# Camera-guided warehouse robot

**Who and why**
Small warehouses and assembly shops still push shelves and fixtures about on trolleys. They buy from local dealers, who demonstrate, set up and repair. They need a low self-driving robot with a flat top that finds its way by cameras, without floor tape or reflectors.

**It must**
- carry 100 kg, with the load's centre up to 250 mm over the top and 80 mm off its middle, and not tip in any stop
- drive at 1 m/s, and start at 0.5 m/s² on a 5% ramp with the full load
- hold itself on that ramp without power
- run 6 hours on a charge
- turn on the spot in a 1.1 m aisle
- keep all its wheels on the floor over 10 mm hollows and crests
- see obstacles ahead, astern and beside it, and stop within 0.8 m from 1 m/s
- have an emergency stop that cuts drive power and sets the brakes, even if the computer hangs
- let one person push it when it is stopped or flat

**Limits**
- 950 x 750 x 400 mm over everything, 90 kg
- dry halls, 5 to 35 °C, dusty; drips from the load must not reach the electrics
- marked robot lanes, trained staff

**Fits**
- fixtures with M6 screws at 250 (lengthwise) x 290 mm about the turning axis, on a flat top at least 350 mm square
- contactless charging docks, 500 W, coil centre 245 ± 3 mm over the floor

**Service and looks**
- Dealers change fuses and battery with hand tools, the robot standing on its wheels.
- Four people lift it, empty, by its sides.
- It should look like a small car.

**Business**
- 100 a year. Works cost at most 12,000 euros, tooling included, spread over 300 robots.
- We machine, weld, cut and fold metal, print small runs and assemble. Suppliers cast, mould, form, extrude, forge, grind, coat and populate circuit boards.

**Design reasoning**

## What 100 kg asks of the wheels

I allow 75 kg for the robot, so 175 kg gross. Starting on the ramp takes 175 x (0.5 + 9.81 x 0.05 + 9.81 x 0.02) = 208 N. On two wheels of 200 mm that is 10.4 N m each. Holding there takes 4.3 N m each. With an average draw of 240 W, 6 hours need 1,440 Wh: a 48 V, 30 Ah pack of about 10.5 kg.

## Three choices that set the layout

| Choice | Option | Result |
|---|---|---|
| Wheels | Drive wheels in the front row, casters behind | The turning circle grows to 1.38 m; the aisle is 1.1 m |
| | Drive wheels fixed amidships, four sprung casters | Empty, the casters carry everything after 2.7 mm of travel, so a deeper hollow leaves the drive wheels hanging |
| | **Drive wheel and front caster on a rocker, each side** | Six wheels follow the floor |
| Drive | Gearmotors in line with the wheels | 2 x 230 for motors with brakes, 216 for the battery tub and 2 x 56 for tyres make 788 mm; the limit is 750 |
| | **Motors inside the wheels, no gears** | The battery lies low between them |
| Covers | Injection moulded | Nine moulds at perhaps 60,000 euros add 1,800 euros a robot |
| | **Thermoformed ABS** | Nine tools at perhaps 4,000 euros add 120 euros |

The 2.7 mm comes from casters that go from 50 to 550 N in 10 mm: (736/4 - 50)/50.

## Rockers that keep six wheels down

The drive axle is the turning axis. The casters' swivels stand 224 mm ahead of it and behind it. Each rocker pivots 112 mm ahead of the axle, midway between its two wheels, so they share its load about equally. A crest of height h under the drive wheels turns the rocker by h/168, or by h/158 when the casters trail 30 mm behind their swivels. The stops at 4.0 and 4.86 degrees therefore allow a crest of 11.0 mm and a hollow of 13.4 mm.

The pivots are also the body's front tipping line. I estimate that the body without its running gear holds itself down with 88 N m. The load, 80 mm ahead of the deck's middle, adds 100 x 9.81 x 0.046 = 45 N m. Braking tips with about 55 N m for each m/s², so the rear casters lift at 2.4 m/s².

The rockers are milled 6061, with 12.9 mm cheeks round a 16 mm ground pin. At 1,000 N a side, the two bushes see 1,000/(2 x 16 x 17) = 1.8 MPa.

## The hub drives

| | Needed | Given |
|---|---|---|
| Motor torque, each | 10.4 N m | 12 rated, 30 peak |
| Speed at 1 m/s | 95 rpm | 130 rpm |
| Brake, each | 4.3 N m | 12 N m |

The outer-rotor motor, the brake and the encoder sit between a 6005 and a 6004 bearing, one on each side of the tyre's middle. At 600 N a wheel they are lightly loaded: the smaller one's static rating is 5 kN.

The C45 axle is hollow for the leads and clamped on flats, 45 mm from the tyre's middle. Its weakest section there has a modulus of about 950 mm³: 600 x 45/950 = 28 MPa. Four M5 bolts at 6 N m clamp it with about 24 kN. The rocker is only 10.7 mm thick over the flat, so I keep to small bolts and an even gap.

The brake is held by magnets and released by current, so it closes when power fails. A shim sets its 0.3 mm gap.

## From the deck to the floor

The deck is a 400 mm plate of 6061, 12 mm thick. Strength doesn't set that: 981 N in the middle of a 320 mm span gives about 8 MPa, and 6061-T6 yields at about 240. The threads do. They are blind, so that drips stay out, and an M6 hole 9.7 mm deep leaves a 2.3 mm floor. A lip seal closes the gap round the deck.

Four posts take the load to two folded bulkheads, and these to a 5 mm steel plate. The battery hangs through the plate in a tub. Laser-cut sheets stand on pegs in the plate, so the weldment locates itself.

## The car body

The covers carry no payload. Plastic also lets the charging field and the radio through, which a steel skin wouldn't. The flanks are cut from 3 mm sheet, and the rear ones bent once; only the faceted parts are formed. Upright walls of the upper covers lean in 1.2 degrees. Printed arches and discs at the four corners make the mock wheels; the real drive wheels hide behind the flanks. A steel rail backs each sill. The tube welded under it is the grip for lifting; it reaches 14 mm below the plastic edge, so that the hands meet steel first.

| Pieces | Material | Process |
|---|---|---|
| Chassis, frames, brackets, tub, sill rails | steel S235 | laser-cut, folded, powder coated; chassis welded |
| Deck posts | steel S235 | turned |
| Sill grips | steel S235 tube | sawn, welded to the sill rails, powder coated |
| Axle caps | steel S235 | milled |
| Axles, pivot pins | steel C45 | turned; pins ground |
| Deck, rockers, pivot blocks | aluminium 6061-T6 | milled |
| Hubs, hub covers, rims, stator carriers | aluminium 6061-T6 | turned, drilled |
| Shelves, computer tray | aluminium 5052-H32 | laser-cut, folded |
| Faceted covers, hatch | ABS | thermoformed, routed |
| Flank covers, lid, ledges | ABS | laser-cut; rear flanks bent hot |
| Screw wells, bosses, sonar pods | ABS | filament printed |
| Lenses, arches, discs | resin | resin printed |

Steel sleeves in the screw wells take the clamp force and leave 0.75 mm of float each way.

## Seeing and stopping

Six depth cameras look out: two low at each end and one high on each rear shoulder. Five ultrasonic pairs watch the front, the rear corners and the rear. The low cameras' brackets are dowelled and carry no cover, so a knock on the body doesn't shift them.

When a sonar sees something, the servo driver slows the wheels at 1 m/s². The stop button works apart from that: a safety relay drops two contactors in series, and each also cuts the brakes' current. A watchdog relay opens the same circuit if the computer stops answering. A selector position that must be held releases the brakes for pushing. With a flat battery, a small 48 V pack on the service socket supplies them.

## Cables that cross a moving pivot

One 9 mm cable serves each drive. It runs along the rocker, level with its pivot, and crosses the pivot's axis, so it bends by 5 degrees at most and keeps its length. It ends in an M23 plug under the chassis, so a drive comes off without opening the body.

## Building and repairing it

The chassis is welded and coated first. Rockers, tub, brackets, casters and hub drives go on from below. Power units, computer and frames follow, then the covers with their lamps and sensors. Battery and deck come last. To change the battery, the dealer takes off four deck bolts and two straps and lifts it out. The six blade fuses stand under a lid with one screw.

## Check against the brief

The model doesn't yet have the changes asked for below; they all hold up its release.

- **100 kg without tipping:** ahead, met on the brakes, which give about 1.5 m/s² against 2.4. The motors' peak torque could give 3.4, so the driver's limit stays set at 1 m/s². We also order the driver with its current capped at 15 N m a wheel, which gives 2 x 15/0.1/175 = 1.7 m/s². Sideways and astern it is open: the rear beam asked for below rests the body on three points until it meets its stops.
- **1 m/s:** met; 1.36 m/s at 130 rpm.
- **Ramp start:** met in torque. The drive wheels carry about 30% of the weight, so they need a friction of 208/515 = 0.40, and a little more with the load at the back. To be tested on dusty floors.
- **Ramp hold:** met, 12 against 4.3 N m.
- **6 hours:** missed. The nominal energy gives 6.0 h, with no reserve. The scanners asked for below draw about 5 W each, which leaves 1,440/250 = 5.8 h. With a fifth kept for ageing, the pack needs 250 x 6/0.8 = 1,875 Wh, or 40 Ah. Built like the present one, it would be 3.5 kg heavier and 47 mm taller, and would stand among its own leads and in the fan's stream; the room for it has to be worked out.
- **1.1 m aisle:** met without the scanners, 0.96 m over the isolator's handle; to be checked with them.
- **10 mm hollows and crests:** met where they run across the whole lane, 13.4 and 11.0 mm. Missed for a 10 mm bump under one rear caster alone: when the robot is empty, it lifts the other. Missed too for one under a single drive wheel or front caster: that side's pivot rises by 4 to 5 mm, which sets the rear casters up to 5 mm apart, and when the robot is empty, their springs follow only about 4 mm. The rear casters must share a crosswise beam pivoted in its middle, and the rear bulkhead's braces, which stand right over them, must make room; the beam's stops and the sideways tipping have to be worked out.
- **Obstacles, 0.8 m:** missed at the sides: ahead of the rear corners, only the cameras watch them, and they don't feed the driver's quick stop. Ahead and astern it is to be tested; 0.5 m plus the reaction time. Two safety-rated laser scanners, standing out at opposite corners, must see all round: an outer field triggers the quick stop, an inner one the safety relay, and both shrink as the robot slows. Their mounts and fields have to be worked out, and their price weighs on the 12,000 euros.
- **Emergency stop:** missed at the front, as the only button is at the rear; for the rest, to be tested. Empty, the wheels slide under full brakes. A second button must go on the front corner that has no scanner, clear of the dock, with its three contacts in series with the first one's. Its place depends on the scanners', and the way of its leads through the robot has to be worked out.
- **Pushing:** met with the stop button released; about 34 N rolls it loaded, after a 3 s delay. When the battery is flat, a 48 V, 5 Ah pack that comes with the robot rides on the deck and feeds the service socket; on a charger, the robot would roll only as far as the lead reaches. The isolator must be off, so that the small pack doesn't feed the flat one. The brakes take 22 W, the computer 45 W, the cameras 21 W and the rest about 30 W. With the converters' losses that is about 135 W, or 2.8 A through a 5 A fuse, so 240 Wh last 1.8 h.
- **Size:** met without the scanners, 844 x 658 x 351 mm; to be checked with them.
- **Mass:** to be weighed. The estimate is 75 kg, to which the rear beam, the scanners and the larger pack add.
- **Fixtures, flat top:** met, M6 at 250 x 290 mm on a 400 mm deck.
- **Dock:** the receiver coil is rated for 500 W. Its height isn't shown under load: the slots set it to 245 mm with ±4 mm to spare, but the front casters' springs give up to (350 - 50)/50 = 6 mm, and the coil moves with them. Its height has to be worked out for every place of the load, and the slots set to the middle of that range.
- **Temperature, dust:** to be tested.
- **Drips:** missed. The deck's edge is sealed, and rubber plugs close the nine screw wells in the roof, which would otherwise stand open to drips. But the hatch and the fuse lid have open gaps over the electrics. Soft strips under their edges must close these and the roof's rear and side seams. The four deck bolts, whose holes go right through, need sealing washers. How the strips follow the hatch's facets, and fit beside the deck's seal, which lies 1.5 mm from the lid's opening, has to be worked out.
- **Fuses and battery:** met, though a fixture must come off with the deck.
- **Lifting:** to be tested. The steel sill rails bear their 370 N each: at the plate's edge, each of a rail's two hangers sees 185 x 23.5/69 = 63 MPa, against 235 at yield. The rail alone ends only 2 mm below the plastic edge and would leave the hands on the plastic, so a 12 mm tube under each rail reaches 14 mm below that edge. It leaves 39 mm of ground clearance under the sills.
- **Looks:** for the dealers to judge.
- **Cost:** not costed; all pieces and the assembly have to be priced against the 12,000 euros before release. Formed, cut and printed covers and bought casters serve it.

The robot has no touch-sensitive bumper and no safety-rated scanner. It belongs in marked lanes, not in aisles open to everyone.

design.py (build123d, millimetres) builds the pieces and their assembly, and ends with product, the parts list, where each made piece names the folder of its shop programs. Its other words: bodies: what moves as one, the first standing still; joins: how the copies of a body hold; joints: a tree, each at 0 in the pose drawn; stops: copies that meet at the end of a range; rolls: how it runs on the floor; springs: their two ends; cables: drawn only; order: each copy with the way it comes from, and how far; show: about six seconds of the product at work; along: threaded on before the wire is fixed; bends: pressed aside as the other moves; carries: the load of its use; yearly: how many are made in a year; spec: the ratings, loads, sizes and flows of such a product; drives: what moves each axis; tools: tool points with their payload. Part 1 of 6:

FILE: design.py
"""Camera-guided warehouse robot: two hub drives on rockers, four sprung casters, a welded chassis and faceted covers.

x points forward, y to the left and z up; the origin lies on the floor between the drive wheels.
"""
import math
from functools import cache
from itertools import combinations

from build123d import *


LEFT, RIGHT = 1, -1
FRONT, REAR = 1, -1
SIDES = (LEFT, RIGHT)
FAR = 500
CLEAR = {3: 3.4, 4: 4.5, 5: 5.5, 6: 6.6, 8: 9, 10: 11}  # clearance holes, ISO 273 medium
PITCH = {3: 0.5, 4: 0.7, 5: 0.8, 6: 1, 8: 1.25, 10: 1.5, 16: 1, 20: 1.5, 22: 1, 23: 1}

# ---- Body lines: heights, and the corners of the left half seen from above
SILL_Z, BAND_Z, EAVE_Z, BELT_Z, ROOF_Z = 53, 95, 221, 235, 346
FLANK_Y = 289
REAR_SEAM_X, FRONT_SEAM_X = -276, 238
SEAM = 0.5
THINNING = 0.12  # of a formed sheet over the sharpest edges of its tool
GLUE = 0.19  # bond line on the inside of a formed cover
SKIN = 3  # wall of all covers
DRAFT, DRAFT_Z = 1.2, 256  # the upright walls of the black covers lean in from this height
TRIM_R = 3  # inside corners that the router leaves
NOSE_X, TAIL_X = 398, -418
NOSE, CHEEK, JAW, TEMPLE = (NOSE_X, 83), (375, 214), (316, 274), (281, 282)
WAIST, SHOULDER, HIP, TAIL = (-180, 241), (-270, 329), (-393, 265), (TAIL_X, 180)
ROOF_FRONT = [(317, 0), (317, 76), (300, 174), (274, 199), (232, 209), (-173, 209)]
ROOF_REAR = [(-173, 209), (-233, 272), (-312, 260), (-377, 27), (-377, 0)]
ROOF_SLOPE = 34
REAR_SLOPES = (51, 30, ROOF_SLOPE, ROOF_SLOPE)
LEDGE_SLOPE = 30
CHIN_Z, CHIN_LEAN = 189, 25  # the front cover leans back under this line
BUMPER_Z, BUMPER_LEAN = 163, 36
BUMPER_KNEE, BUMPER_ROOT = (-415.5, 189), (-369, 201)
KEEL, NOTCH, FIN, QUARTER = (TAIL_X, 36), (-361, 227), (-381, 264), (-244, FLANK_Y)
SPLITTER_TOP, SPLITTER_FOOT, SPLITTER_END = (364, 30, 116), (382, 30, SILL_Z), (333, 239, SILL_Z)
SPLITTER_BAND_Y = 101
PANEL_FOOT_X, PANEL_TOP_X, PANEL_LAP = 135, 82, 16  # the black trapezoid on each flank
RIB_XS, RIB_SIZE = (-185, -132, 132, 208), (50, 12, 16)
LEDGE_TIP_END = 268
NOSE_VENT = (124, 3)  # in the front cover's top edge

# ---- Hatches in the roof
HATCH = [(204, 28), (256, 53), (290, 62), (317, 78), (384, 121)]
HATCH_STEP_X, HATCH_FOOT_Z, HATCH_PROUD, HATCH_LAP = 256, 250, 2, 20
HATCH_RIDGE_X, HATCH_RIDGE = 290, 1.5  # a second step, from which the hatch's top falls to the brow
HATCH_SCREW_X, LID_SCREW_X = 214, -232
LID = [(-222, 62), (-256, 80)]
LID_NOTCH, LID_LEDGE, LID_WASHER = (16, 3), (7, 16, 14), (9, 4.3, 0.8)  # the ledge under the lid, beside it and behind it; washer ISO 7089 M4
HOOK_YS, HOOK_SIZE = (-45, 45), (30, 26)

# ---- Mock wheels
MOCK_X, MOCK_Z = 238, 101
ARCH_R, ARCH_RISE, FACE_T = 76, 6.5, 1.5
MOCK_FACE_R = ARCH_R - ARCH_RISE
DISC_D, DISC_T, DISC_CROWN, DISC_SCREW_DROP, DISC_RECESS = 90, 3, 1.5, 5, 8.5
ARCH_SCALLOP = 20  # round the screw beside each tail arch, for its driver
TONGUE_D = 20
SILL_SCREW = (212, 85)  # x, z; behind the discs

# ---- Lights
SIDE_LENS_Z, SIDE_LENS_TOP_Z, SIDE_LENS_SCREW, SIDE_LAMP_Z = 213, 248, 76, 223
FRONT_LENS_W, FRONT_LENS_H, FRONT_LENS_SCREW, FRONT_LENS_SCREW_RISE, FRONT_LAMP_Z = 146, 32, 66, 8, 173
LED_PITCH = 33
LAMP_WINDOW = (120, 20)
BAR_BOARD, BAR_RISE, BAR_SPACER, BOARD_T = (164, 18), 3.5, 10, 1.6
TAIL_LENS_FOOT, TAIL_LENS_LEAN, TAIL_LENS_WALL = 4, 9, 2
FLUTE_R, FLUTE_DEPTH, FLUTE_PITCH = 6, 1, 8  # inside the lenses
BOSS_D, BOSS_DEPTH, PILOT = 9, 26, 2.3  # for 2.9 tapping screws
TAIL_SCREWS = [(-33, 212, 20), (13, 212, 0), (-14, 104, 0)]  # along the notch's floor from its outer edge, height, turned outward by
TAIL_BOARD, TAIL_BOARD_AT, TAIL_BOARD_SCREWS = (20, 64), (-14, 168), (-27, 10)
TAIL_BOARD_PILOT, TAIL_BACKING = 1.7, (14, 50, 5)  # for 2.2 tapping screws
TAIL_LEAD_Z = 209

# ---- Sensors and controls
CAMERA_L, CAMERA_H, CAMERA_D, CAMERA_HOLES = 124, 29, 26, 95  # RealSense D455
CAMERA_LENSES, COLOUR_LENS = [(-47.5, 13), (-10, 13), (12, 14), (47.5, 13)], ((22, 16), (10, 0))  # the colour lens lies in an oval
CAMERA_THREAD, CAMERA_WASHER = 4.5, (12, 4.3, 1)  # its screws may go in 4 deep; washer ISO 7093 M4
CAMERA_TILT = 15
FRONT_CAMERA, FRONT_CAMERA_YAW, FRONT_POCKET = (362, 85, 83), 14.5, (128, 38)
REAR_CAMERA, REAR_POCKET = (-392, 104, 84), (128, 42)
SIDE_CAMERA_FROM_WAIST, SIDE_CAMERA_Z, SIDE_POCKET = 58, 276, (134, 34)
SONAR, SONAR_RING, SONAR_PITCH, SONAR_SCREWS = (52, 26, 12), 21, 25, 36
SONAR_WINDOW, POD_WALL, POD_DEPTH = (58, 32), 2, 11
FRONT_SONAR_Y, FRONT_SONAR_Z, CORNER_SONAR_FROM_HIP, CORNER_SONAR_Z, REAR_SONAR_Z = 151, 235, 33, 249, 289
ISOLATOR_AT, ISOLATOR_PLATE, ISOLATOR_SCREWS, ISOLATOR_BODY = (141, 228), 64, 48, 46
SELECTOR_AT, SELECTOR_PLATE, SELECTOR_SCREWS, SELECTOR_BODY = (-124, 237), 48, 36, 34
DISPLAY_AT, DISPLAY_WINDOW, DISPLAY_SCREWS, DISPLAY_BEZEL = (0, 246), (64, 35), 76, 6
RESET_AT, RESET_BEZEL, RESET_THREAD = (-163, 254), 19, 16
STOP_AT, STOP_HEAD, STOP_THREAD, STOP_TRAVEL = (-159, 191), 40, 22, 4  # IEC 60947-5-1, 22 mm series
USB_Y, USB_WINDOW, USB_SCREWS = 227, (32, 10), 48
HDMI_Y, HDMI_WINDOW, HDMI_SCREWS = -212, (18, 9), 27
SOCKET_Z = 247

# ---- Screw wells behind the covers
WELL_D, WELL_BORE, WELL_FLOOR, SHORT_WELL = 18, 10, 3, 5
WELL_SPIGOT, WELL_HOLE, WELL_SINK = 12, 12.2, 0.3  # a well's spigot stands in the cover's hole, just under its face
WELL_PLUG, PLUG_SINK = (10.2, 5), 1  # diameter and length; it keeps drips out of the wells in the roof
LIMITER, LIMITER_HEAD = (7.5, 5.5), (9.5, 1)  # outside and bore; this steel sleeve bears a cover screw's clamp force, and gives it 0.75 of float each way
LIMITER_HOLE, LIMITER_PROUD = 7.6, 0.2  # it stands out of a well's foot, so that the screw squeezes no plastic
FLANK_SCREW_XS, FLANK_SCREW_Z = (152, -131), 199  # on the left; the right pair is turned half round
FLANK_REAR_SCREW, QUARTER_SCREW = (-267, 203), (-313, 139)  # x, z
JAW_SCREW, TEMPLE_SCREW = (250, 139), (250, 246)  # x, z
BUMPER_SCREW, SKIRT_SCREW = (168, 150), (184, 93)  # y, z
NOSE_SCREW_RISE = 32  # over the middle of a front camera
ROOF_SCREW_X, ROOF_SCREW_Y = -266, 240
REAR_SLOPE_SCREWS, FRONT_SLOPE_SCREW = [(-378, 60), (-378, 140)], (225, 239)

# ---- Top plate
DECK_X, DECK_SIZE, DECK_CORNER, DECK_T, DECK_TOP = -14, 400, 29, 12, 351
POST_PITCH, POST_D, POST_SPIGOT = (314, 320), 24, (10, 2.5)
DECK_RECESS, DECK_EDGE = (21, 7.5), 0.5
DECK_HOLE_EDGE = 0.3  # the mouth of each recess and fixture hole is broken
DECK_THREAD, DECK_GAP, DECK_SEAL = 8, 1, (7, 2, 0.5)  # the fixture holes are blind; the seal's width, thickness and squeeze
DECK_M6 = [(0, 65), (0, 145), (125, 65), (125, 145)]  # in each quarter, about the yaw axis
DECK_M5 = [(0, 0), (50, 130), (50, 162), (130, 50), (162, 50)]

# ---- Chassis: welded steel
SHEET, BEND_R = 3, 3
CLINCH_HOLE, CLINCH_SHANK, CLINCH_BODY = 5.4, 2.2, (7.9, 2)  # self-clinching nut M4, wherever a screw goes into this sheet
PLATE_Z, PLATE_T = 128, 5
PLATE_TOP = PLATE_Z + PLATE_T
PEG, PEG_HOLE = 6, 6.9  # each welded sheet stands on pegs, which have 0.2 of play in their holes
WHEEL_SLOT_X, WHEEL_SLOT_Y, PLATE_Y = 110, 201, 259
PLATE = [(360, 0), (360, 100), (345, 220), (305, PLATE_Y), (WHEEL_SLOT_X, PLATE_Y), (WHEEL_SLOT_X, WHEEL_SLOT_Y), (-WHEEL_SLOT_X, WHEEL_SLOT_Y),
         (-WHEEL_SLOT_X, PLATE_Y), (-335, PLATE_Y), (-352, 242), (-352, 198), (-380, 184), (-380, 0)]
BAY, TUB, TUB_Z = (263, 203), (284, 216), 55
TUB_FLANGE, TUB_SCREWS = 24, (314, 150)
GROMMET_HOLE, GROMMET_BORE, GROMMET_LIP = 28, 22, 1.4
GROMMETS = [(x, side * y) for x, y in ((270, 104), (-296, 100)) for side in SIDES]
WHEEL_WELL_Y, WHEEL_WELL_X, WHEEL_WELL_FOOT_X, WHEEL_WELL_TOP, WHEEL_WELL_PEG_X = 196, 166, 155, 216, 136
WELL_END_X, WELL_END_PEG_YS = 117.5, (215, 245)
SILL_RAIL, SILL_RAIL_Z, SILL_HANGER, SILL_BOLT_XS = (450, 49), 51, (124, 170), (134, 160)
SILL_GRIP, SILL_GRIP_Y = (12, 9), 282.5  # a tube under each rail; hands meet it before the covers' edge
BULKHEAD_X, BULKHEAD_TOP, BULKHEAD_FLANGE = 137, 309, 35  # inner face, from the middle of the top plate
BULKHEAD_WINDOWS = [((112, 52), (118, 264)), ((64, 44), (140, 176))]  # size; y and z
BULKHEAD_PEG_Y, BULKHEAD_EAR, BULKHEAD_EAR_PEG_Y = 130, (224, 232), 216  # the ears rest on the wheel wells and set its lean
BRACE_Y, BRACE_FOOT_X, BRACE_END_X, BRACE_FLANGE, BRACE_PEG_XS = 181.5, -275, -335, (-235, 210), (-170, -264)
BRACE_WINDOW, BRACE_SCREWS = [(-185, 165), (-250, 165), (-296, 270), (-250, 270)], [(-250, 198), (-308, 198)]
EDGING_T = 1.5
FAN_Z, FAN_SIZE, FAN_T, FAN_HOLE, FAN_SCREWS, GUARD_T = 256, 80, 25, 76, 71.5, 1.6  # 80 mm fan
FRAME_TOP = BULKHEAD_TOP + SHEET
FRAME_SCREW_X, FRAME_SCREW_YS, FRAME_SLOT = 160, (-115, -40, 40, 115), 8.5  # the slots let the frames be set to the covers
REAR_FRAME = [(-160, 0), (-160, 135), (-196, 135), (-196, 205), (-222, 238), (-272, 288), (-292, 268), (-300, 215), (-387, 150), (-387, 0)]
REAR_FRAME_WINDOWS = [[(-189, 14), (-189, 116), (-219, 116), (-219, 14)], [(-262, 14), (-262, 160), (-325, 160), (-358, 135), (-358, 14)]]  # over both rows of terminals; the rail's units lift out of the rear pair
FRONT_FRAME = [(132, 0), (132, 135), (168, 135), (208, 250), (238, 250), (238, 0)]
FRONT_FRAME_WINDOWS = [[(168, 22), (168, 90), (216, 190), (216, 22)]]
HATCH_SPACER = 30
SIDE_BRACKET_Y, SIDE_BRACKET_FOOT, SIDE_BRACKET_BOLT_Y = 266, 29, 245
REAR_BRACKET, FRONT_BRACKET = (-290, 66, 44), (250, 44, 24)  # x, width, pitch of its bolts
CAMERA_FOOT, CAMERA_FOOT_BOLTS, CAMERA_APRON, CAMERA_LEAD_HOLE = 28, 60, 8, (26, 14)
CAMERA_BRACKET_W, CAMERA_DOWELS, CAMERA_NOTCH = 112, 92, (36, 20)  # the notch's width, and its floor over the camera's middle
COVER_BRACKET_W, COVER_BRACKET_BOLTS, COVER_BRACKET_TIP = 30, 15, 9
SMALL_DOWEL, SMALL_DOWEL_SEAT, SMALL_DOWEL_HOLE = (4, 8), 3.98, 4.02  # ISO 2338 m6, tight in the plate
DOWEL_SLOT = (2.2, 0.2)  # play along and across: of two dowels, one stands in a reamed hole and the other in a slot that points at it
PANEL_X, PANEL_W, PANEL_TOP, PANEL_FOOT_END = -411, 354, 268, -331
PANEL_BOLTS = [(x, side * y) for x, y in ((-360, 85), (-338, 145)) for side in SIDES]
SHELF, SHELF_Y, SHELF_T, SHELF_LIP = (236, 110), 183, 2, 14  # one on each wheel well; the battery and its straps lift out between them
SHELF_TOP = WHEEL_WELL_TOP + SHELF_T
SHELF_SCREWS = (200, 456)
TRAY, TRAY_X, TRAY_SCREWS, TRAY_SPACER = (132, 290), 236, (80, 272), (70, 8, 12)  # over the servo driver; a spacer's length, stud and thread
TRAY_Z = PLATE_TOP + TRAY_SPACER[0]

# ---- Hub drives. Along each axle z points outward, from the middle of the tyre
WHEEL_D, WHEEL_W, TRACK, TYRE_EDGE = 200, 56, 490, 7
AXLE_Z = WHEEL_D / 2
RIM_D, RIM_BORE, RIM_FLANGE, RIM_PCD, RIM_SCREWS, RIM_CLOCK = 170, 123, 5, 138, 8, -7
HUB_D, HUB_END, HUB_FLOOR, HUB_BOSS_D, HUB_FACE, HUB_NOSE = 156, -23, 14, 56, 26, 29
HUB_POCKET_PCD, HUB_POCKET = 90, (26, 5)
HUB_PCD, HUB_SCREWS, HUB_RELIEF_D, COVER_T, SPIGOT = 149, 8, 36, 5, 2
PLAY, PRESS, LEAD_IN, BEARING_EDGE = 0.05, 0.045, 0.5, 0.6
BEARING_PRESS = 0.028  # P7, for C3 bearings, set with retaining compound: the aluminium seats grip by themselves up to 70 C
ROTOR_D, ROTOR_BORE, ROTOR_Z = 142, 130, (-15, 11)
STATOR_D, STATOR_BORE, STATOR_Z, STATOR_TEETH, WINDING_HEAD = 129, 90, (-14, 10), 27, 2.5
INNER_BEARING, OUTER_BEARING, SEAL = (25, 47, 12, 32), (20, 42, 12, 27), (25, 42, 7)  # 6005, 6004, DIN 3760; bore, outside, width, inner ring
COLLAR_D, COLLAR_Z, CARRIER_SEAT_D = 31, (-20.5, -1), 24
SHIM, BRAKE_SHIM, SEAL_PRESS = (26, 20.2, 0.5), (31, 25.2, 0.5), 0.2  # outside, bore, thickness; DIN 3760's allowance on the seal's outside
AXLE_END, AXLE_END_D, AXLE_FLATS, FLATS_END, SEAL_CONE = -96, 23, 19, -45, 3  # the seal's lip passes over the flats and climbs a cone of 18 degrees
AXLE_BORE, AXLE_BORE_END, LEAD_SLOT, SLOT_BUSH_WALL = 12, -7, (8, 14, -11), 0.8
AXLE_PLUG, JACKET_GRIP = (13, 24), 16
KEY, KEY_DEPTH, KEY_Z, KEY_PRESS = (8, 7, 18), 4, 3, 0.03  # DIN 6885 A; it bears over the whole width of the carrier
CARRIER_TOP, CARRIER_POCKET_D, CARRIER_LEAD, CHANNEL_FLOOR = 8, 84, (21, 12), 1
LEAD_BLOCK_X, GUARD_X, GUARD_W, LEAD_GUARD_T = 41.5, (14, 41), 41, 2
BRAKE_D, BRAKE_BORE, BRAKE_L, BRAKE_GAP, BRAKE_PCD, BRAKE_DISC_PCD = 82, 48, 14.5, 0.3, 64, 66
BRAKE_SPRING_T, BRAKE_HEAD_HOLE, BRAKE_RIVET, RIVET_POCKET = 0.5, 8.5, (4, 6.5, 1.5), (8, 2.5)  # a rivet's shank, head and height
CODE_RING, READ_HEAD, READ_HEAD_SCREWS = (70, 54, 3), (20, 44, 3), (-36.5, 32)
DRIVE_CABLE, DRIVE_CABLE_Y = 9, 116  # hybrid cable for moving use: 3 x 1.5 mm2 and the screened signal cores in one jacket
DRIVE_SOCKET_X, DRIVE_SOCKET_THREAD, DRIVE_PLUG_THREAD, DRIVE_PLUG = 236, 20, 23, (27, 75)  # M23 hybrid connector
CLIP_X, CLIP_W, CLIP_FOOT, CLIP_SCREW = 60, 12, 3, 12

# ---- Rockers: each carries a drive wheel and the front caster of its side, so that all six wheels stay on the floor
PIVOT_X, PIVOT_Y = 112, 165  # midway between drive wheel and caster: 100 kg at rest anywhere on the top plate leaves the rear casters on the floor
PIVOT_PIN, PIN_PLAY, PIN_TAPER = (16, 70), 0.025, (0.6, 2)  # ground to f7; it slides into the rocker's cheeks, which are reamed H7
PIN_GROOVE, PIN_GROOVE_Z, SET_SCREW = (14, 6), 28.5, (6, 16)  # a set screw ISO 4026 in the outer cheek bears in the groove
PIVOT_BUSH, BUSH_FLANGE, PIVOT_FLOAT = (18, 17), (24, 1), 0.2  # ISO 3547-1 flanged bush 16 x 18 x 17
PIVOT_BLOCK, BLOCK_BORE_X = (80, 42, 43), 22  # the bore lies ahead of the block's middle, so that all four bolts stand behind the bulkhead
BLOCK_BOLTS, BLOCK_BOLTS_X, BLOCK_THREAD, BLOCK_DOWEL_DEPTH = (36, 24), -13, 22, 11
DOWEL, DOWEL_SEAT = (6, 14), 5.98  # ISO 2338 m6, tight in the block and a push fit in the plate
ROCKER_TAIL_X, KEEL_XS, RISER_XS, PAD_END_X = -26, (28, 146), (166, 182), 266
KEEL_Z, ARM_Z, ROCKER_TOP, PAD_TOP = 85, 104, 124, 140
ROCKER_R, ROCKER_WINDOW, ROCKER_DIP = 12, (96, 9), 4  # the window's length and corner; the tail meets the plate when the caster has dipped so many degrees
ROCKER_BAY, ROCKER_BAY_X = (114, 86), 215  # in the plate; the arm meets its rear edge when the caster has risen
CAP, CAP_BOLTS, CLAMP_GAP = (52, 51, 22.5), (34, 28), 1
CAP_BOLT = 5  # class 8.8, tightened crosswise to 6 N m, with an even gap on both sides of the axle

# ---- Casters: twin wheels on a sprung arm. The wheels trail toward the caster's own -x
CASTER_X, CASTER_Y, CASTER_PLATE, CASTER_PLATE_T, CASTER_BOLTS = 224, 193, 80, 8, 60
CASTER_WHEEL_D, CASTER_WHEEL_W, CASTER_TWIN, CASTER_TRAIL, CASTER_PIN = 75, 22, 30.4, 30, 10
CASTER_PIVOT, CASTER_SWING, CASTER_STOP = (14, 30), (0, 13), 22  # 10 mm at the wheel; drawn extended, the robot's own weight takes up 1 to 2 of it
FORK_W, FORK_T, FORK_TOP, FORK_NOSE = 60, 3, 100, 52
CASTER_SPRING_Z, CASTER_SPRING_D, CASTER_LEVER_T = 76, 28, 4
CASTER_TURNS = (180, 203, 180, 139)  # front left, front right, rear left, rear right

# ---- Battery and electrical units
BATTERY, BATTERY_PAD, PAD_SQUEEZE = (260, 200, 140), 8, 2.5  # soft foam, 15 kPa at this squeeze: it holds the battery up against its straps
BATTERY_Z = TUB_Z + SHEET + BATTERY_PAD - PAD_SQUEEZE
BATTERY_PLUGS = [(-108, -86), (-108, -68), (108, 77), (108, -77)]  # on its top: minus, plus, CAN, charging
STRAP_XS, STRAP_W, STRAP_FOOT, STRAP_BOLT_Y = (DECK_X + 75, DECK_X - 75), 30, 126, 118
DRIVER, DRIVER_AT, DRIVER_SCREWS = (97, 150, 31), (194, 0), (60, 140)
CHARGER, CHARGER_AT, CHARGER_SCREWS = (56, 150, 44), (274, 0), (28, 138)
COIL, COIL_X, COIL_Z, COIL_SCREWS, COIL_SLOT = (150, 90, 24), 356, 245, (90, 50), 12
COIL_BRACKET_W, COIL_BRACKET_FOOT, COIL_BOLTS = 120, 324, [(334, -40), (334, 40)]
SPEAKER, SPEAKER_AT, SPEAKER_SCREWS = (40, 76, 24), (305, -165), (0, 66)
RAIL_X, RAIL_L, RAIL_W, RAIL_H, RAIL_T, RAIL_SCREW_Y = -236, 308, 35, 7.5, 1, 145  # EN 60715 TH 35-7.5
ON_RAIL = {"Rail stop": (9, 44, 34), "Terminal block": (37.5, 70, 48), "Contactor": (45, 78, 86), "Precharge relay": (17.5, 90, 66), "Release relay": (17.5, 90, 66),
           "Safety relay": (22.5, 99, 110), "Watchdog relay": (12.5, 90, 66),
           "Converter 24 V": (35, 90, 92), "Converter 12 V": (35, 90, 56), "Converter 5 V": (17.5, 90, 56)}  # width, length, height
RAIL_ROW = ["Rail stop", "Terminal block", "Contactor", "Contactor", "Precharge relay", "Release relay", "Safety relay", "Watchdog relay",
            "Converter 24 V", "Converter 12 V", "Converter 5 V", "Rail stop"]
SERVICE_SOCKET_AT, SERVICE_THREAD = (-240, -18), 16  # under the rear lid, like all the fuses
FUSE_X, FUSE_HOLDER_Y, FUSE_BOX_Y, FUSE_WAYS, FUSE_PITCH = -246, -49, 36, 5, 9
FUSE_HOLDER, FUSE_BOX, HOLDER_X, HOLDER_SCREW_X, HOLDER_THREAD = (34, 38, 26), (34, 52, 26), 5, 17, 6  # they hang under the rear frame; middle and screws from the fuses
HOLDER_NOSE, BOX_NOSE = (14, 34, 6), (16, 48, 6)  # these stand through the frame and take the fuses
MAXI, MINI = ((29.2, 8.9, 21.6), (16.6, 8, 12.7)), ((10.9, 3.8, 8.8), (8.1, 2.8, 7.5))  # ISO 8820-3 blade fuses: the body; pitch, width and length of the blades
BLADE_T = 0.8
COMPUTER, COMPUTER_SCREWS = (116, 190, 60), (90, 150)
VISION, VISION_AT, VISION_SCREWS = (120, 80, 36), (50, -169), (100, 40)
RADIO, RADIO_AT, RADIO_SCREWS = (83, 74, 25), (-66, -166), (60, 46)
IMU, IMU_AT, IMU_SCREWS = (34, 44, 14), (-45, 150), (0, 34)  # on the chassis plate
IO_BOARD, IO_AT, IO_SCREWS, IO_STANDOFF = (120, 76), (52, 168), (110, 66), 8
ANTENNA, ANTENNA_AT = (70, 20, 2), (336, 136)
PLUG_OUT, TERMINAL_PITCH = 14, 7.5
IO_PLUG_PITCH, IO_PLUG_ROWS, TAIL_PLUG, BAR_PLUG = 11.5, (24, -24), 26, 52
SEAM_STRAP_X, SEAM_STRAP_Y, HOOK_RISE = -334, 190, 5  # the rear straps, the front ones
ISOLATOR_TURN, SELECTOR_TURN = 180, 135  # where their handles point when the robot is on


# ======================================================================== planes, sketches and small helpers
def sin(degrees):
    return math.sin(math.radians(degrees))


def cos(degrees):
    return math.cos(math.radians(degrees))


def tan(degrees):
    return math.tan(math.radians(degrees))


def facet(a, b, z=0, lean=0):
    """The plane through the level edge a-b at height z, leaning in by `lean`. Its y points up, its z outward."""
    along = (Vector(*b) - Vector(*a)).normalized()
    return Plane((*a, z), x_dir=along, z_dir=(along.Y * cos(lean), -along.X * cos(lean), sin(lean)))


def sided(plane, side):
    """A plane of the left half, or its twin in the right half with y still up."""
    if side == LEFT:
        return plane
    o, x, z = plane.origin, plane.x_dir, plane.z_dir
    return Plane((o.X, -o.Y, o.Z), x_dir=(-x.X, x.Y, -x.Z), z_dir=(z.X, -z.Y, z.Z))


def pair(*planes):
    return [sided(plane, side) for plane in planes for side in SIDES]


def moved(plane, u=0, v=0, w=0):
    """The plane shifted along its own axes."""
    return Plane(plane.from_local_coords((u, v, w)), x_dir=plane.x_dir, z_dir=plane.z_dir)


def pierce(plane, point, way):
    """Where the line through `point` meets the plane."""
    point, way = Vector(point), Vector(way)
    return point + way * ((plane.origin - point).dot(plane.z_dir) / way.dot(plane.z_dir))


def on(plane, x=None, y=None, z=None):
    """The plane with its origin moved to the place that two of the coordinates give."""
    origin = pierce(plane, (x or 0, y or 0, z or 0), [v is None for v in (x, y, z)])
    return Plane(origin, x_dir=plane.x_dir, z_dir=plane.z_dir)


def meet(a, b, c):
    """The corner of three planes."""
    way = a.z_dir.cross(b.z_dir)
    return pierce(c, pierce(b, a.origin, way.cross(a.z_dir)), way)


def reverse(plane):
    return Plane(plane.origin, x_dir=plane.x_dir, z_dir=-plane.z_dir)


def symmetric(half):
    """A closed outline from its half on the +y side."""
    return half + [(x, -y) for x, y in reversed(half) if y]


def grid(dx, dy, x=0, y=0):
    return [(x + i * dx / 2, y + j * dy / 2) for i in (1, -1) for j in SIDES]


def both(pitch):
    return [(side * pitch / 2, 0) for side in SIDES]


def ring(d, count, start=0):
    return [(d / 2 * cos(start + k * 360 / count), d / 2 * sin(start + k * 360 / count)) for k in range(count)]


def outline(points, radius=0, corners=None):
    """A polygon; `corners` are the numbers of the points that are rounded, all if left out."""
    with BuildSketch() as sketch:
        with BuildLine():
            Polyline(*points, close=True)
        make_face()
        if radius:
            chosen = [Vector(*points[k]) for k in corners or range(len(points))]
            fillet([v for v in sketch.vertices() if any((Vector(v) - p).length < 0.01 for p in chosen)], radius)
    return sketch.sketch if sketch.sketch.face().normal_at().Z > 0 else Sketch([-sketch.sketch.face()])


def oval(size, at=(0, 0)):
    with BuildSketch() as sketch:
        with Locations(at):
            SlotOverall(*size) if size[0] > size[1] else Circle(size[0] / 2)
    return sketch.sketch


def window(size, at=(0, 0), radius=TRIM_R):
    with BuildSketch() as sketch:
        with Locations(at):
            RectangleRounded(*size, radius) if radius else Rectangle(*size)
    return sketch.sketch


def prism(plane, sketch, start, end):
    """The sketch drawn on the plane, from one height over it to another."""
    with BuildPart() as part:
        with BuildSketch(plane.offset(start)):
            add(sketch)
        extrude(amount=end - start, dir=plane.z_dir)
    return part.part


def rods(planes, d, start, end):
    """A round bar on the axis of each plane: what a drill takes away."""
    return [Solid.make_cylinder(d / 2, end - start, plane.offset(start)) for plane in planes]


def spots(points, plane=Plane.XY):
    return [moved(plane, *point) for point in points]


def turned(profile):
    """A profile of (radius, z) revolved about z."""
    with BuildPart() as part:
        with BuildSketch(Plane.XZ):
            add(outline(profile))
        revolve(axis=Axis.Z)
    return part.part


def faceted(planes, wall=0):
    """A block cut down to what lies `wall` behind all the planes."""
    with BuildPart() as part:
        Box(3 * FAR, 3 * FAR, 3 * FAR)
        for plane in planes:
            split(bisect_by=plane.offset(-wall), keep=Keep.BOTTOM)
    return part.part


def hollow(planes, wall=0, thinner=0):
    """The air in front of all the planes, grown by `wall`: it is cut from a faceted block. Its edges are blunt, as the sheet thins over them."""
    bounds = [plane.offset(-wall) for plane in planes]
    for a, b in combinations(planes if wall else [], 2):
        edge = meet(a, b, Plane(a.origin, z_dir=a.z_dir.cross(b.z_dir)))
        bounds.append(Plane(edge, z_dir=a.z_dir + b.z_dir).offset(thinner - wall * cos(a.z_dir.get_angle(b.z_dir) / 4) ** 2))
    return faceted([reverse(plane) for plane in bounds])


def between(low, high):
    return Solid.make_box(*(b - a for a, b in zip(low, high)), Plane(low))


def handed(part, side):
    """A piece drawn for the left side, or its mirror image."""
    with BuildPart() as result:
        add(part)
        if side == RIGHT:
            mirror(about=Plane.XZ, mode=Mode.REPLACE)
    return result.part


# ======================================================================== the facets of the body, left half
FROM_FRONT = Plane((0, 0, 0), x_dir=(0, 1, 0), z_dir=(1, 0, 0))  # sketched as (y, z)
FROM_REAR = Plane((0, 0, 0), x_dir=(0, -1, 0), z_dir=(-1, 0, 0))  # (-y, z)
FROM_LEFT = Plane((0, 0, 0), x_dir=(-1, 0, 0), z_dir=(0, 1, 0))  # (-x, z)
FROM_RIGHT = Plane.XZ  # (x, z)

ROOF = Plane.XY.offset(ROOF_Z)
FRONT_SLOPES = [facet(a, b, ROOF_Z, 90 - ROOF_SLOPE) for a, b in zip(ROOF_FRONT, ROOF_FRONT[1:])]
BACK_SLOPES = [facet(a, b, ROOF_Z, 90 - slope) for a, b, slope in zip(ROOF_REAR, ROOF_REAR[1:], REAR_SLOPES)]
SIDE_SLOPE, (SHOULDER_SLOPE, HIP_SLOPE, TAIL_SLOPE, _) = FRONT_SLOPES[-1], BACK_SLOPES
FRONT_CORNERS = [(NOSE_X, 0), NOSE, CHEEK, JAW, TEMPLE, WAIST]
BACK_CORNERS = [WAIST, SHOULDER, HIP, TAIL, (TAIL_X, 0)]
FRONT_WALLS = [facet(a, b, DRAFT_Z, DRAFT) for a, b in zip(FRONT_CORNERS, FRONT_CORNERS[1:])]
BACK_WALLS = [facet(a, b, EAVE_Z, DRAFT) for a, b in zip(BACK_CORNERS, BACK_CORNERS[1:])]
NOSE_WALL, SIDE_WALL, (SHOULDER_WALL, HIP_WALL, CORNER_WALL, TAIL_WALL) = FRONT_WALLS[0], FRONT_WALLS[-1], BACK_WALLS
LEDGE = facet((0, FLANK_Y), QUARTER, BELT_Z, 90 - LEDGE_SLOPE)

FLANK, QUARTER_SIDE = facet((0, FLANK_Y), QUARTER), facet(QUARTER, FIN)
NOSE_FACE, CHEEK_FACE, JAW_FACE = (facet(a, b) for a, b in zip(FRONT_CORNERS, FRONT_CORNERS[1:4]))
JAW_SIDE, CHIN = facet(JAW, (FRONT_SEAM_X, FLANK_Y)), facet((NOSE_X, 0), NOSE, CHIN_Z, -CHIN_LEAN)
SPLITTER_FACE = facet((SPLITTER_FOOT[0], 0), SPLITTER_FOOT[:2], SILL_Z, math.degrees(math.atan2(SPLITTER_FOOT[0] - SPLITTER_TOP[0], SPLITTER_TOP[2] - SILL_Z)))
SPLITTER_WING = Plane(SPLITTER_FOOT, z_dir=(Vector(SPLITTER_END) - Vector(SPLITTER_FOOT)).cross(Vector(SPLITTER_TOP) - Vector(SPLITTER_FOOT)))
TAIL_FACE, TAIL_CORNER = facet(TAIL, (TAIL_X, 0)), facet(BUMPER_KNEE, TAIL)
BUMPER_SIDE, BUMPER_UNDER = facet(BUMPER_ROOT, BUMPER_KNEE), facet(TAIL, (TAIL_X, 0), BUMPER_Z, -BUMPER_LEAN)
VEE, FIN_FACE = facet(NOTCH, KEEL), facet(FIN, NOTCH)


def aimed(at, yaw, tilt):
    """A camera's front face: turned from +x by yaw, looking up by tilt."""
    return Plane(at, x_dir=(-sin(yaw), cos(yaw), 0), z_dir=(cos(yaw) * cos(tilt), sin(yaw) * cos(tilt), sin(tilt)))


def heading(plane):
    return math.degrees(math.atan2(plane.z_dir.Y, plane.z_dir.X))


FRONT_EYE = aimed(FRONT_CAMERA, FRONT_CAMERA_YAW, CAMERA_TILT)
REAR_EYE = aimed(REAR_CAMERA, heading(VEE), CAMERA_TILT)
SIDE_EYE = moved(facet(WAIST, SHOULDER), SIDE_CAMERA_FROM_WAIST, SIDE_CAMERA_Z, -1)
CORNER_SONAR = moved(HIP_WALL, math.dist(SHOULDER, HIP) - CORNER_SONAR_FROM_HIP, CORNER_SONAR_Z - EAVE_Z)
SONARS = [*pair(on(CHEEK_FACE, y=FRONT_SONAR_Y, z=FRONT_SONAR_Z), CORNER_SONAR), on(TAIL_WALL, y=0, z=REAR_SONAR_Z)]
USB_PLACE, HDMI_PLACE = on(CORNER_WALL, y=USB_Y, z=SOCKET_Z), on(sided(CORNER_WALL, RIGHT), y=HDMI_Y, z=SOCKET_Z)
FRONT_LAMP, SIDE_LAMP = on(CHIN, y=0, z=FRONT_LAMP_Z), on(FLANK, x=0, z=SIDE_LAMP_Z)
DISC_PLACES = pair(*(on(FLANK.offset(ARCH_RISE + FACE_T), x=end * MOCK_X, z=MOCK_Z) for end in (FRONT, REAR)))
TAIL_BOARD_PLACE = moved(VEE, -TAIL_BOARD_AT[0], TAIL_BOARD_AT[1])
TAIL_LEAD = moved(VEE, -TAIL_BOARD_AT[0], TAIL_LEAD_Z)
TAIL_LENS_FACE = Plane(moved(VEE, 0, BAND_Z, TAIL_LENS_FOOT).origin, x_dir=VEE.x_dir, z_dir=VEE.z_dir * cos(TAIL_LENS_LEAN) - Vector(0, 0, sin(TAIL_LENS_LEAN)))
TAIL_SCREW_PLACES = [aimed(pierce(TAIL_LENS_FACE, moved(VEE, -u, z).origin, VEE.z_dir), heading(VEE) - turn, 0) for u, z, turn in TAIL_SCREWS]
TAIL_SCREW_SEATS = [place.offset(-3) for place in TAIL_SCREW_PLACES]


# ======================================================================== cover screws
class Fixing:
    """A cover screw: it goes along `way` (pointing outward) through a hole in `skin`, into a bracket whose face is `seat`."""

    def __init__(self, skin, way, seat):
        way = Vector(way).normalized()
        across = way.cross(skin.z_dir)
        self.slant = way.get_angle(skin.z_dir)
        self.seat = Plane(pierce(seat, skin.origin, way), x_dir=across if across.length > 1e-6 else skin.x_dir, z_dir=way)
        self.length = (pierce(skin.offset(-SKIN - GLUE), skin.origin, way) - self.seat.origin).length
        self.reach = (skin.origin - self.seat.origin).length
        self.mouth = self.seat.offset(self.reach)

    def skin(self, height):
        """A plane like the cover's, at that height over the seat, in the coordinates of a well."""
        return Plane((0, 0, height), z_dir=(0, -sin(self.slant), cos(self.slant)))


UP, OUT = (0, 0, 1), (0, 1, 0)
FRAME_FACE, BRACKET_FACE = Plane.XY.offset(FRAME_TOP), FROM_LEFT.offset(SIDE_BRACKET_Y)
PANEL_LEG = BUMPER_UNDER.offset(-SKIN - SHORT_WELL)
FRONT_EYE_BACK, REAR_EYE_BACK, SIDE_EYE_BACK = (eye.offset(-CAMERA_D) for eye in (FRONT_EYE, REAR_EYE, SIDE_EYE))
FLANK_SCREWS = {LEFT: FLANK_SCREW_XS, RIGHT: tuple(-x for x in FLANK_SCREW_XS[::-1])}
FLANK_SEATS = [sided(on(FLANK, x=x, z=FLANK_SCREW_Z).offset(-SKIN - SHORT_WELL), side) for x_of in (0, 1) for side in SIDES for x in [FLANK_SCREWS[side][x_of]]]
FLANK_REAR_FIXING = Fixing(on(QUARTER_SIDE, x=FLANK_REAR_SCREW[0], z=FLANK_REAR_SCREW[1]), OUT, BRACKET_FACE)
QUARTER_FIXING = Fixing(on(QUARTER_SIDE, x=QUARTER_SCREW[0], z=QUARTER_SCREW[1]), OUT, BRACKET_FACE)
JAW_FIXING = Fixing(on(JAW_SIDE, x=JAW_SCREW[0], z=JAW_SCREW[1]), OUT, BRACKET_FACE)  # under the hub disc
TEMPLE_FIXING = Fixing(on(SIDE_WALL, x=TEMPLE_SCREW[0], z=TEMPLE_SCREW[1]), OUT, BRACKET_FACE)
BUMPER_FIXING = Fixing(on(BUMPER_UNDER, y=BUMPER_SCREW[0], z=BUMPER_SCREW[1]), BUMPER_UNDER.z_dir, PANEL_LEG)
SKIRT_FIXING = Fixing(on(VEE, y=SKIRT_SCREW[0], z=SKIRT_SCREW[1]), REAR_EYE.z_dir, REAR_EYE_BACK)
NOSE_FIXING = Fixing(CHIN.shift_origin(pierce(CHIN, moved(FRONT_EYE, v=NOSE_SCREW_RISE).origin, FRONT_EYE.z_dir)), FRONT_EYE.z_dir, FRONT_EYE_BACK)
ROOF_FIXINGS = [Fixing(on(ROOF, x=ROOF_SCREW_X, y=y), UP, FRAME_FACE) for y in (ROOF_SCREW_Y, 0, -ROOF_SCREW_Y)]
CROWN_FIXING, TAIL_FIXING = (Fixing(on(TAIL_SLOPE, x=x, y=y), UP, FRAME_FACE) for x, y in REAR_SLOPE_SCREWS)
BROW_FIXING = Fixing(on(SIDE_SLOPE, x=FRONT_SLOPE_SCREW[0], y=FRONT_SLOPE_SCREW[1]), UP, FRAME_FACE)


def well_holes(*fixings):
    return [(mouth, WELL_HOLE) for mouth in pair(*(fixing.mouth for fixing in fixings))]


def well(fixing):
    """A cup that takes the screw's head. It is bonded behind the cover; its spigot centres it in the hole, and its mitre clocks it."""
    with BuildPart() as part:
        add(rods([Plane.XY], WELL_D, LIMITER_PROUD, 60))
        split(bisect_by=fixing.skin(fixing.length), keep=Keep.BOTTOM)
        add(rods([Plane.XY], WELL_SPIGOT, LIMITER_PROUD, 60))
        split(bisect_by=fixing.skin(fixing.reach - WELL_SINK), keep=Keep.BOTTOM)
        add(rods([Plane.XY], LIMITER_HOLE, 0, 60) + rods([Plane.XY], WELL_BORE, WELL_FLOOR, 60), mode=Mode.SUBTRACT)
    return part.part


BOSSES = {name: Fixing(wall.shift_origin(pierce(wall, place.origin, place.z_dir)), place.z_dir, place.offset(-BOSS_DEPTH))
          for name, wall, place in zip(("Bumper boss", "Fin boss", "Foot boss"), (BUMPER_SIDE, FIN_FACE, VEE), TAIL_SCREW_PLACES)}


def boss(fixing):
    """Bonded behind a wall of the tail light's notch; a screw of the lens cuts its thread in it."""
    with BuildPart() as part:
        add(turned([(0, 0), (BOSS_D / 2, 0), (BOSS_D / 2, 60), (PILOT / 2, 60), (PILOT / 2, 2), (0, 2)]))
        split(bisect_by=fixing.skin(fixing.length), keep=Keep.BOTTOM)
    return part.part


def make_bumper_boss():
    return boss(BOSSES["Bumper boss"])


def make_fin_boss():
    return boss(BOSSES["Fin boss"])


def make_foot_boss():
    return boss(BOSSES["Foot boss"])


def make_short_well():
    return well(BUMPER_FIXING)


def make_flank_well():
    return well(FLANK_REAR_FIXING)


def make_quarter_well():
    return well(QUARTER_FIXING)


def make_jaw_well():
    return well(JAW_FIXING)


def make_temple_well():
    return well(TEMPLE_FIXING)


def make_skirt_well():
    return well(SKIRT_FIXING)


def make_nose_well():
    return well(NOSE_FIXING)


def make_roof_well():
    return well(ROOF_FIXINGS[0])


def make_crown_well():
    return well(CROWN_FIXING)


def make_tail_well():
    return well(TAIL_FIXING)


def make_brow_well():
    return well(BROW_FIXING)


# ======================================================================== formed covers
# Each has a body (at wall 0 its outside, at SKIN its inside), a box that it is sawn to, routed cuts and drilled holes.
# A cut is (plane, sketch, start, end), as prism() takes them; a hole is (plane at its mouth, diameter).
def formed(body, box, cuts=(), holes=()):
    with BuildPart() as cover:
        add(body(0))
        add(between(*box), mode=Mode.INTERSECT)
        add(body(SKIN), mode=Mode.SUBTRACT)
        for cut in cuts:
            add(prism(*cut), mode=Mode.SUBTRACT)
        for mouth, d in holes:
            add(rods([mouth], d, -12, 12), mode=Mode.SUBTRACT)
    return cover.part


def over(line, gap):
    """What lies above the line, given as (y, z) for the left half and seen along x."""
    half = [(y, z + gap) for y, z in line]
    return outline([(-y, z) for y, z in half[::-1]] + half + [(FAR, FAR), (-FAR, FAR)])


def under(line, gap):
    half = [(y, z - gap) for y, z in line]
    return outline([(-y, z) for y, z in half[::-1]] + half + [(FAR, 0), (-FAR, 0)])


def front_sonar_cuts():
    return [(FROM_FRONT, oval(SONAR_WINDOW, (side * FRONT_SONAR_Y, FRONT_SONAR_Z)), JAW[0], FAR) for side in SIDES]


def switch_cuts():
    return [(FROM_REAR, window((size + 1, size + 1), (-y, z)), -HIP[0], FAR) for (y, z), size in ((ISOLATOR_AT, ISOLATOR_PLATE), (SELECTOR_AT, SELECTOR_PLATE))]


@cache
def front_hood(wall):
    return faceted([ROOF, FRONT_SLOPES[0], NOSE_WALL, *pair(*FRONT_SLOPES[1:], *FRONT_WALLS[1:]), FROM_REAR.offset(-HIP[0] - 60)], wall)


@cache
def rear_hood(wall):
    return faceted([ROOF, BACK_SLOPES[-1], TAIL_WALL, *pair(*BACK_SLOPES[:-1], *BACK_WALLS[:-1])], wall)


@cache
def top_cover_body(wall):
    with BuildPart() as body:
        add([front_hood(wall), rear_hood(wall)])
    return body.part


TOP_COVER_BOX = ((REAR_SEAM_X + SEAM, -FAR, BELT_Z + SEAM), (FAR, FAR, FAR))


def hatch_outline(gap):
    half = [(HATCH[0][0] + gap, HATCH[0][1] - gap)] + [(x, y - gap) for x, y in HATCH[1:]] + [(FAR, HATCH[-1][1] - gap)]
    return outline(symmetric(half), TRIM_R, (0, -1))


def lid_outline(gap):
    (x0, y0), (x1, y1) = LID
    return outline(symmetric([(x0 - gap, y0 - gap), (x1 + gap, y1 - 2 * gap)]), TRIM_R)


def deck_outline(gap):
    a, b = DECK_SIZE / 2 + gap, DECK_SIZE / 2 - DECK_CORNER + gap / 2
    return outline(symmetric([(DECK_X + a, b), (DECK_X + b, a), (DECK_X - b, a), (DECK_X - a, b)]), TRIM_R + gap)


def top_cover_cuts():
    side_wall, shoulder_wall, hip_wall = (wall.offset(-SKIN - SEAM) for wall in (SIDE_WALL, SHOULDER_WALL, HIP_WALL))
    edge = [meet(side_wall, SIDE_SLOPE, FROM_FRONT.offset(FRONT_SEAM_X)), meet(side_wall, shoulder_wall, SIDE_SLOPE), meet(shoulder_wall, SHOULDER_SLOPE, HIP_SLOPE),
            meet(shoulder_wall, hip_wall, HIP_SLOPE), meet(hip_wall, HIP_SLOPE, FROM_FRONT.offset(REAR_SEAM_X - 20))]
    flank = [(p.X, p.Y) for p in edge] + [(edge[-1].X, FAR), (FRONT_SEAM_X, FAR)]
    slit = window((2 * TRIM_R + 0.5, FAR), (FRONT_SEAM_X - TRIM_R - 0.25, BELT_Z), 0)
    brow_z = meet(FRONT_WALLS[1], FRONT_SLOPES[1], FROM_LEFT.offset(HATCH[-1][1])).Z
    return [(FROM_RIGHT, slit, edge[0].Y - 1, FAR), (FROM_LEFT, slit.mirror(Plane.YZ), edge[0].Y - 1, FAR),
            *front_sonar_cuts(),
            (FROM_FRONT, window((2 * HATCH[-1][1], 2 * (brow_z - HATCH_FOOT_Z)), (0, brow_z)), HATCH[-1][0], FAR),
            (Plane.XY, hatch_outline(0), brow_z - 2 * SKIN, FAR), (Plane.XY, lid_outline(0), 0, FAR), (Plane.XY, deck_outline(DECK_GAP), 0, FAR),
            *((Plane.XY, outline([(x, side * y) for x, y in flank], TRIM_R, (1, 3)), 0, FAR) for side in SIDES)]


def top_cover_holes():
    return [(fixing.mouth, WELL_HOLE) for fixing in ROOF_FIXINGS] + well_holes(BROW_FIXING, TEMPLE_FIXING)


def make_top_cover():
    return formed(top_cover_body, TOP_COVER_BOX, top_cover_cuts(), top_cover_holes())


HATCH_TOP = ROOF.offset(HATCH_PROUD + GLUE / 2)

RIDGE, RIDGE_Z = [(HATCH_RIDGE_X, 0), (HATCH_RIDGE_X, 1)], HATCH_TOP.origin.Z + HATCH_RIDGE
HATCH_RISER = facet(*RIDGE[::-1], RIDGE_Z, 45)
HATCH_BROW = facet(*RIDGE, RIDGE_Z, math.degrees(math.atan2(ROOF_FRONT[0][0] - HATCH_RIDGE_X, RIDGE_Z - ROOF_Z)))


@cache
def hatch_body(wall):
    with BuildPart() as body:
        add(faceted([HATCH_BROW, FRONT_SLOPES[0], NOSE_WALL, *pair(FRONT_SLOPES[1], FRONT_WALLS[1])], wall))
        add(hollow([HATCH_TOP, HATCH_RISER], wall), mode=Mode.SUBTRACT)
    return body.part


HATCH_BOX = ((HATCH_STEP_X, SEAM - HATCH[-1][1], HATCH_FOOT_Z + SEAM), (FAR, HATCH[-1][1] - SEAM, FAR))


def hatch_cuts():
    edge = [(x, y - SEAM) for x, y in HATCH]
    corner = [(-HATCH[-1][1] - TRIM_R, HATCH_FOOT_Z + 2 * TRIM_R + SEAM), (TRIM_R * 2 - HATCH[-1][1] + SEAM, HATCH_FOOT_Z - TRIM_R), (-HATCH[-1][1] - 20, HATCH_FOOT_Z - 20)]
    return [*((FROM_FRONT, outline([(side * y, z) for y, z in corner]), HATCH[-1][0], FAR) for side in SIDES),
            *((Plane.XY, outline([(x, side * y) for x, y in [*edge, (edge[-1][0], FAR), (edge[0][0], FAR)]]), 0, FAR) for side in SIDES)]


def make_hatch():
    return formed(hatch_body, HATCH_BOX, hatch_cuts())


def make_hatch_tongue():
    """Bonded under the hatch; its screw holds the hatch down."""
    with BuildPart() as part:
        with BuildSketch():
            add(hatch_outline(SEAM))
            add(window((2 * (HATCH_STEP_X + HATCH_LAP), FAR), radius=0), mode=Mode.INTERSECT)
            add(oval((CLEAR[4],) * 2, (HATCH_SCREW_X, 0)), mode=Mode.SUBTRACT)
        extrude(amount=SKIN)
    return part.part


def make_hatch_hook():
    """Bonded inside the hatch, it reaches down behind the top cover's wall."""
    with BuildPart() as part:
        with BuildSketch():
            RectangleRounded(*HOOK_SIZE, TRIM_R)
        extrude(amount=SKIN)
    return part.part


def make_rear_lid():
    with BuildPart() as part:
        with BuildSketch():
            add(lid_outline(SEAM))
            add(oval((CLEAR[4],) * 2, (LID_SCREW_X, 0)), mode=Mode.SUBTRACT)
            add(window((2 * LID_NOTCH[1], LID_NOTCH[0]), (LID[1][0] + SEAM, 0), 2), mode=Mode.SUBTRACT)  # for a finger nail
        extrude(amount=SKIN)
    return part.part


def make_lid_ledge():
    """Bonded under the top cover at each end of the lid's opening; the lid rests on it."""
    ((x0, y0), (x1, y1)), (inside, outside, rear) = LID, LID_LEDGE
    with BuildPart() as part:
        with BuildSketch():
            add(outline([(x0, y0 - inside), (x0, y0 + outside), (x1, y1 + outside), (x1 - rear, y1 + outside), (x1 - rear, y1 - inside), (x1, y1 - inside)], TRIM_R))
        extrude(amount=SKIN / 2, both=True)
    return part.part


def make_deck_seal():
    """Stuck under the top cover round its opening; its lip presses on the top plate's edge."""
    width, t, squeeze = DECK_SEAL
    return flat_piece(deck_outline(width - squeeze), t, [], [deck_outline(-squeeze)])


@cache
def make_left_ledge_tip():
    """The end of the flank's ledge, ahead of the seam; bonded to the top cover."""
    foot = BELT_Z + SEAM
    with BuildPart() as part:
        add(faceted([facet(JAW, (FRONT_SEAM_X, FLANK_Y), foot + SEAM, 90 - LEDGE_SLOPE), JAW_SIDE, reverse(SIDE_WALL.offset(GLUE / 2))]))
        add(between((FRONT_SEAM_X, 0, foot), (LEDGE_TIP_END, FAR, FAR)), mode=Mode.INTERSECT)
    return part.part


def make_right_ledge_tip():
    return handed(make_left_ledge_tip(), RIGHT)


REAR_UPPER_BOX = ((-FAR, -FAR, EAVE_Z), (REAR_SEAM_X, FAR, FAR))


def rear_upper_cuts():
    behind = (-HIP[0], FAR)
    return [*switch_cuts(),
            (FROM_REAR, oval(SONAR_WINDOW, (0, REAR_SONAR_Z)), *behind),
            (FROM_REAR, window(DISPLAY_WINDOW, DISPLAY_AT), *behind),
            (FROM_REAR, oval((RESET_BEZEL + 2,) * 2, (-RESET_AT[0], RESET_AT[1])), *behind),
            (FROM_REAR, window(USB_WINDOW, (-USB_Y, SOCKET_Z)), *behind),
            (FROM_REAR, window(HDMI_WINDOW, (-HDMI_Y, SOCKET_Z)), *behind),
            *((place, oval(SONAR_WINDOW), -SKIN - 1, SKIN) for place in pair(CORNER_SONAR))]


SOCKET_SCREW_PLACES = [moved(place, side * pitch / 2) for place, pitch in ((USB_PLACE, USB_SCREWS), (HDMI_PLACE, HDMI_SCREWS)) for side in SIDES]


def rear_upper_holes():
    return well_holes(CROWN_FIXING, TAIL_FIXING) + [(place, CLEAR[3]) for place in SOCKET_SCREW_PLACES]


def make_rear_upper_cover():
    return formed(rear_hood, REAR_UPPER_BOX, rear_upper_cuts(), rear_upper_holes())


@cache
def upper_side_body(wall):
    with BuildPart() as body:
        add(faceted([HIP_WALL, facet((FAR, SHOULDER[1]), SHOULDER).offset(SKIN)], wall))
        add(hollow([SIDE_WALL, SHOULDER_WALL, LEDGE], wall, THINNING), mode=Mode.SUBTRACT)
    return body.part


WAIST_TOP = meet(SIDE_WALL, SHOULDER_WALL, SIDE_SLOPE)
UPPER_SIDE_BOX = ((REAR_SEAM_X + SEAM, -FAR, EAVE_Z), (FRONT_SEAM_X - SEAM, FAR, WAIST_TOP.Z))


def panel_edge(z):
    """Half the width of the black trapezoid at that height."""
    return PANEL_FOOT_X + (PANEL_TOP_X - PANEL_FOOT_X) * (z - BAND_Z) / (BELT_Z - BAND_Z)


def side_lens_outline(gap):
    return outline([(side * (panel_edge(z) - gap), z) for side, z in ((1, SIDE_LENS_Z), (1, SIDE_LENS_TOP_Z - gap), (-1, SIDE_LENS_TOP_Z - gap), (-1, SIDE_LENS_Z))], TRIM_R, (1, 2))


def upper_side_cuts(side):
    """All are made square to the side wall."""
    def seen(points):
        return [(p.X, p.Y) for p in map(SIDE_WALL.to_local_coords, points)]

    ledge, shoulder = LEDGE.offset(-SKIN / 2), SHOULDER_WALL.offset(-SKIN / 2)
    top = seen([meet(SIDE_WALL, SIDE_SLOPE, FROM_FRONT.offset(FRONT_SEAM_X + 20)), WAIST_TOP, meet(SHOULDER_WALL, SHOULDER_SLOPE, HIP_SLOPE), meet(SHOULDER_WALL, HIP_WALL, HIP_SLOPE)])
    heel = meet(SHOULDER_WALL.offset(-SKIN), FLANK, Plane.XY.offset(BELT_Z)).X - TRIM_R
    heel, toe = (on(ledge, x=x, z=BELT_Z + 0.1).origin for x in (heel, FRONT_SEAM_X + 20))
    valley = LEDGE.z_dir.cross(SHOULDER_WALL.z_dir)
    foot = seen([pierce(Plane.XY.offset(EAVE_Z - 8), heel, valley), heel, toe])
    notch = seen([on(ledge, x=end * panel_edge(z), z=z).origin for end, z in ((1, EAVE_Z), (1, SIDE_LENS_TOP_Z), (-1, SIDE_LENS_TOP_Z), (-1, EAVE_Z))])
    (u0, v), (u1, _) = seen([pierce(shoulder, moved(SIDE_EYE, end * SIDE_POCKET[0] / 2).origin, SIDE_EYE.z_dir) for end in SIDES])
    sketches = [window((u0 - u1, SIDE_POCKET[1]), ((u0 + u1) / 2, v), SIDE_POCKET[1] / 2 - 2), outline(foot + [(foot[2][0], -FAR), (foot[0][0], -FAR)], TRIM_R, (1,)),
                outline(notch, TRIM_R, (1, 2)), outline(top + [(2 * FAR, top[-1][1]), (2 * FAR, FAR), (top[0][0], FAR)])]
    return [(sided(SIDE_WALL, side), sketch if side == LEFT else sketch.mirror(Plane.YZ), -SKIN - 0.5, FAR) for sketch in sketches]


def right_upper_side_body(wall):
    return handed(upper_side_body(wall), RIGHT)


def make_left_upper_side_cover():
    return formed(upper_side_body, UPPER_SIDE_BOX, upper_side_cuts(LEFT))


def make_right_upper_side_cover():
    return formed(right_upper_side_body, UPPER_SIDE_BOX, upper_side_cuts(RIGHT))


FRONT_BAND = [(SPLITTER_TOP[1], SPLITTER_TOP[2]), (SPLITTER_BAND_Y, BAND_Z), (FAR, BAND_Z)]  # the seam over the skirt
REAR_BAND = [(KEEL[1], BUMPER_Z), (BUMPER_ROOT[1], BAND_Z), (FAR, BAND_Z)]


@cache
def front_cover_body(wall):
    return faceted([NOSE_FACE, CHIN, *pair(CHEEK_FACE, JAW_FACE, JAW_SIDE)], wall)


FRONT_COVER_BOX = ((FRONT_SEAM_X, -FAR, BAND_Z), (FAR, FAR, BELT_Z))


def front_camera_cuts():
    return [(FROM_FRONT, oval(FRONT_POCKET, (side * (FRONT_CAMERA[1] - 1), FRONT_CAMERA[2] - 1)), JAW[0], FAR) for side in SIDES]


def front_lens_outline(gap):
    return window((FRONT_LENS_W - 2 * gap, FRONT_LENS_H * cos(CHIN_LEAN) - 2 * gap), (0, FRONT_LAMP_Z), TRIM_R - gap)
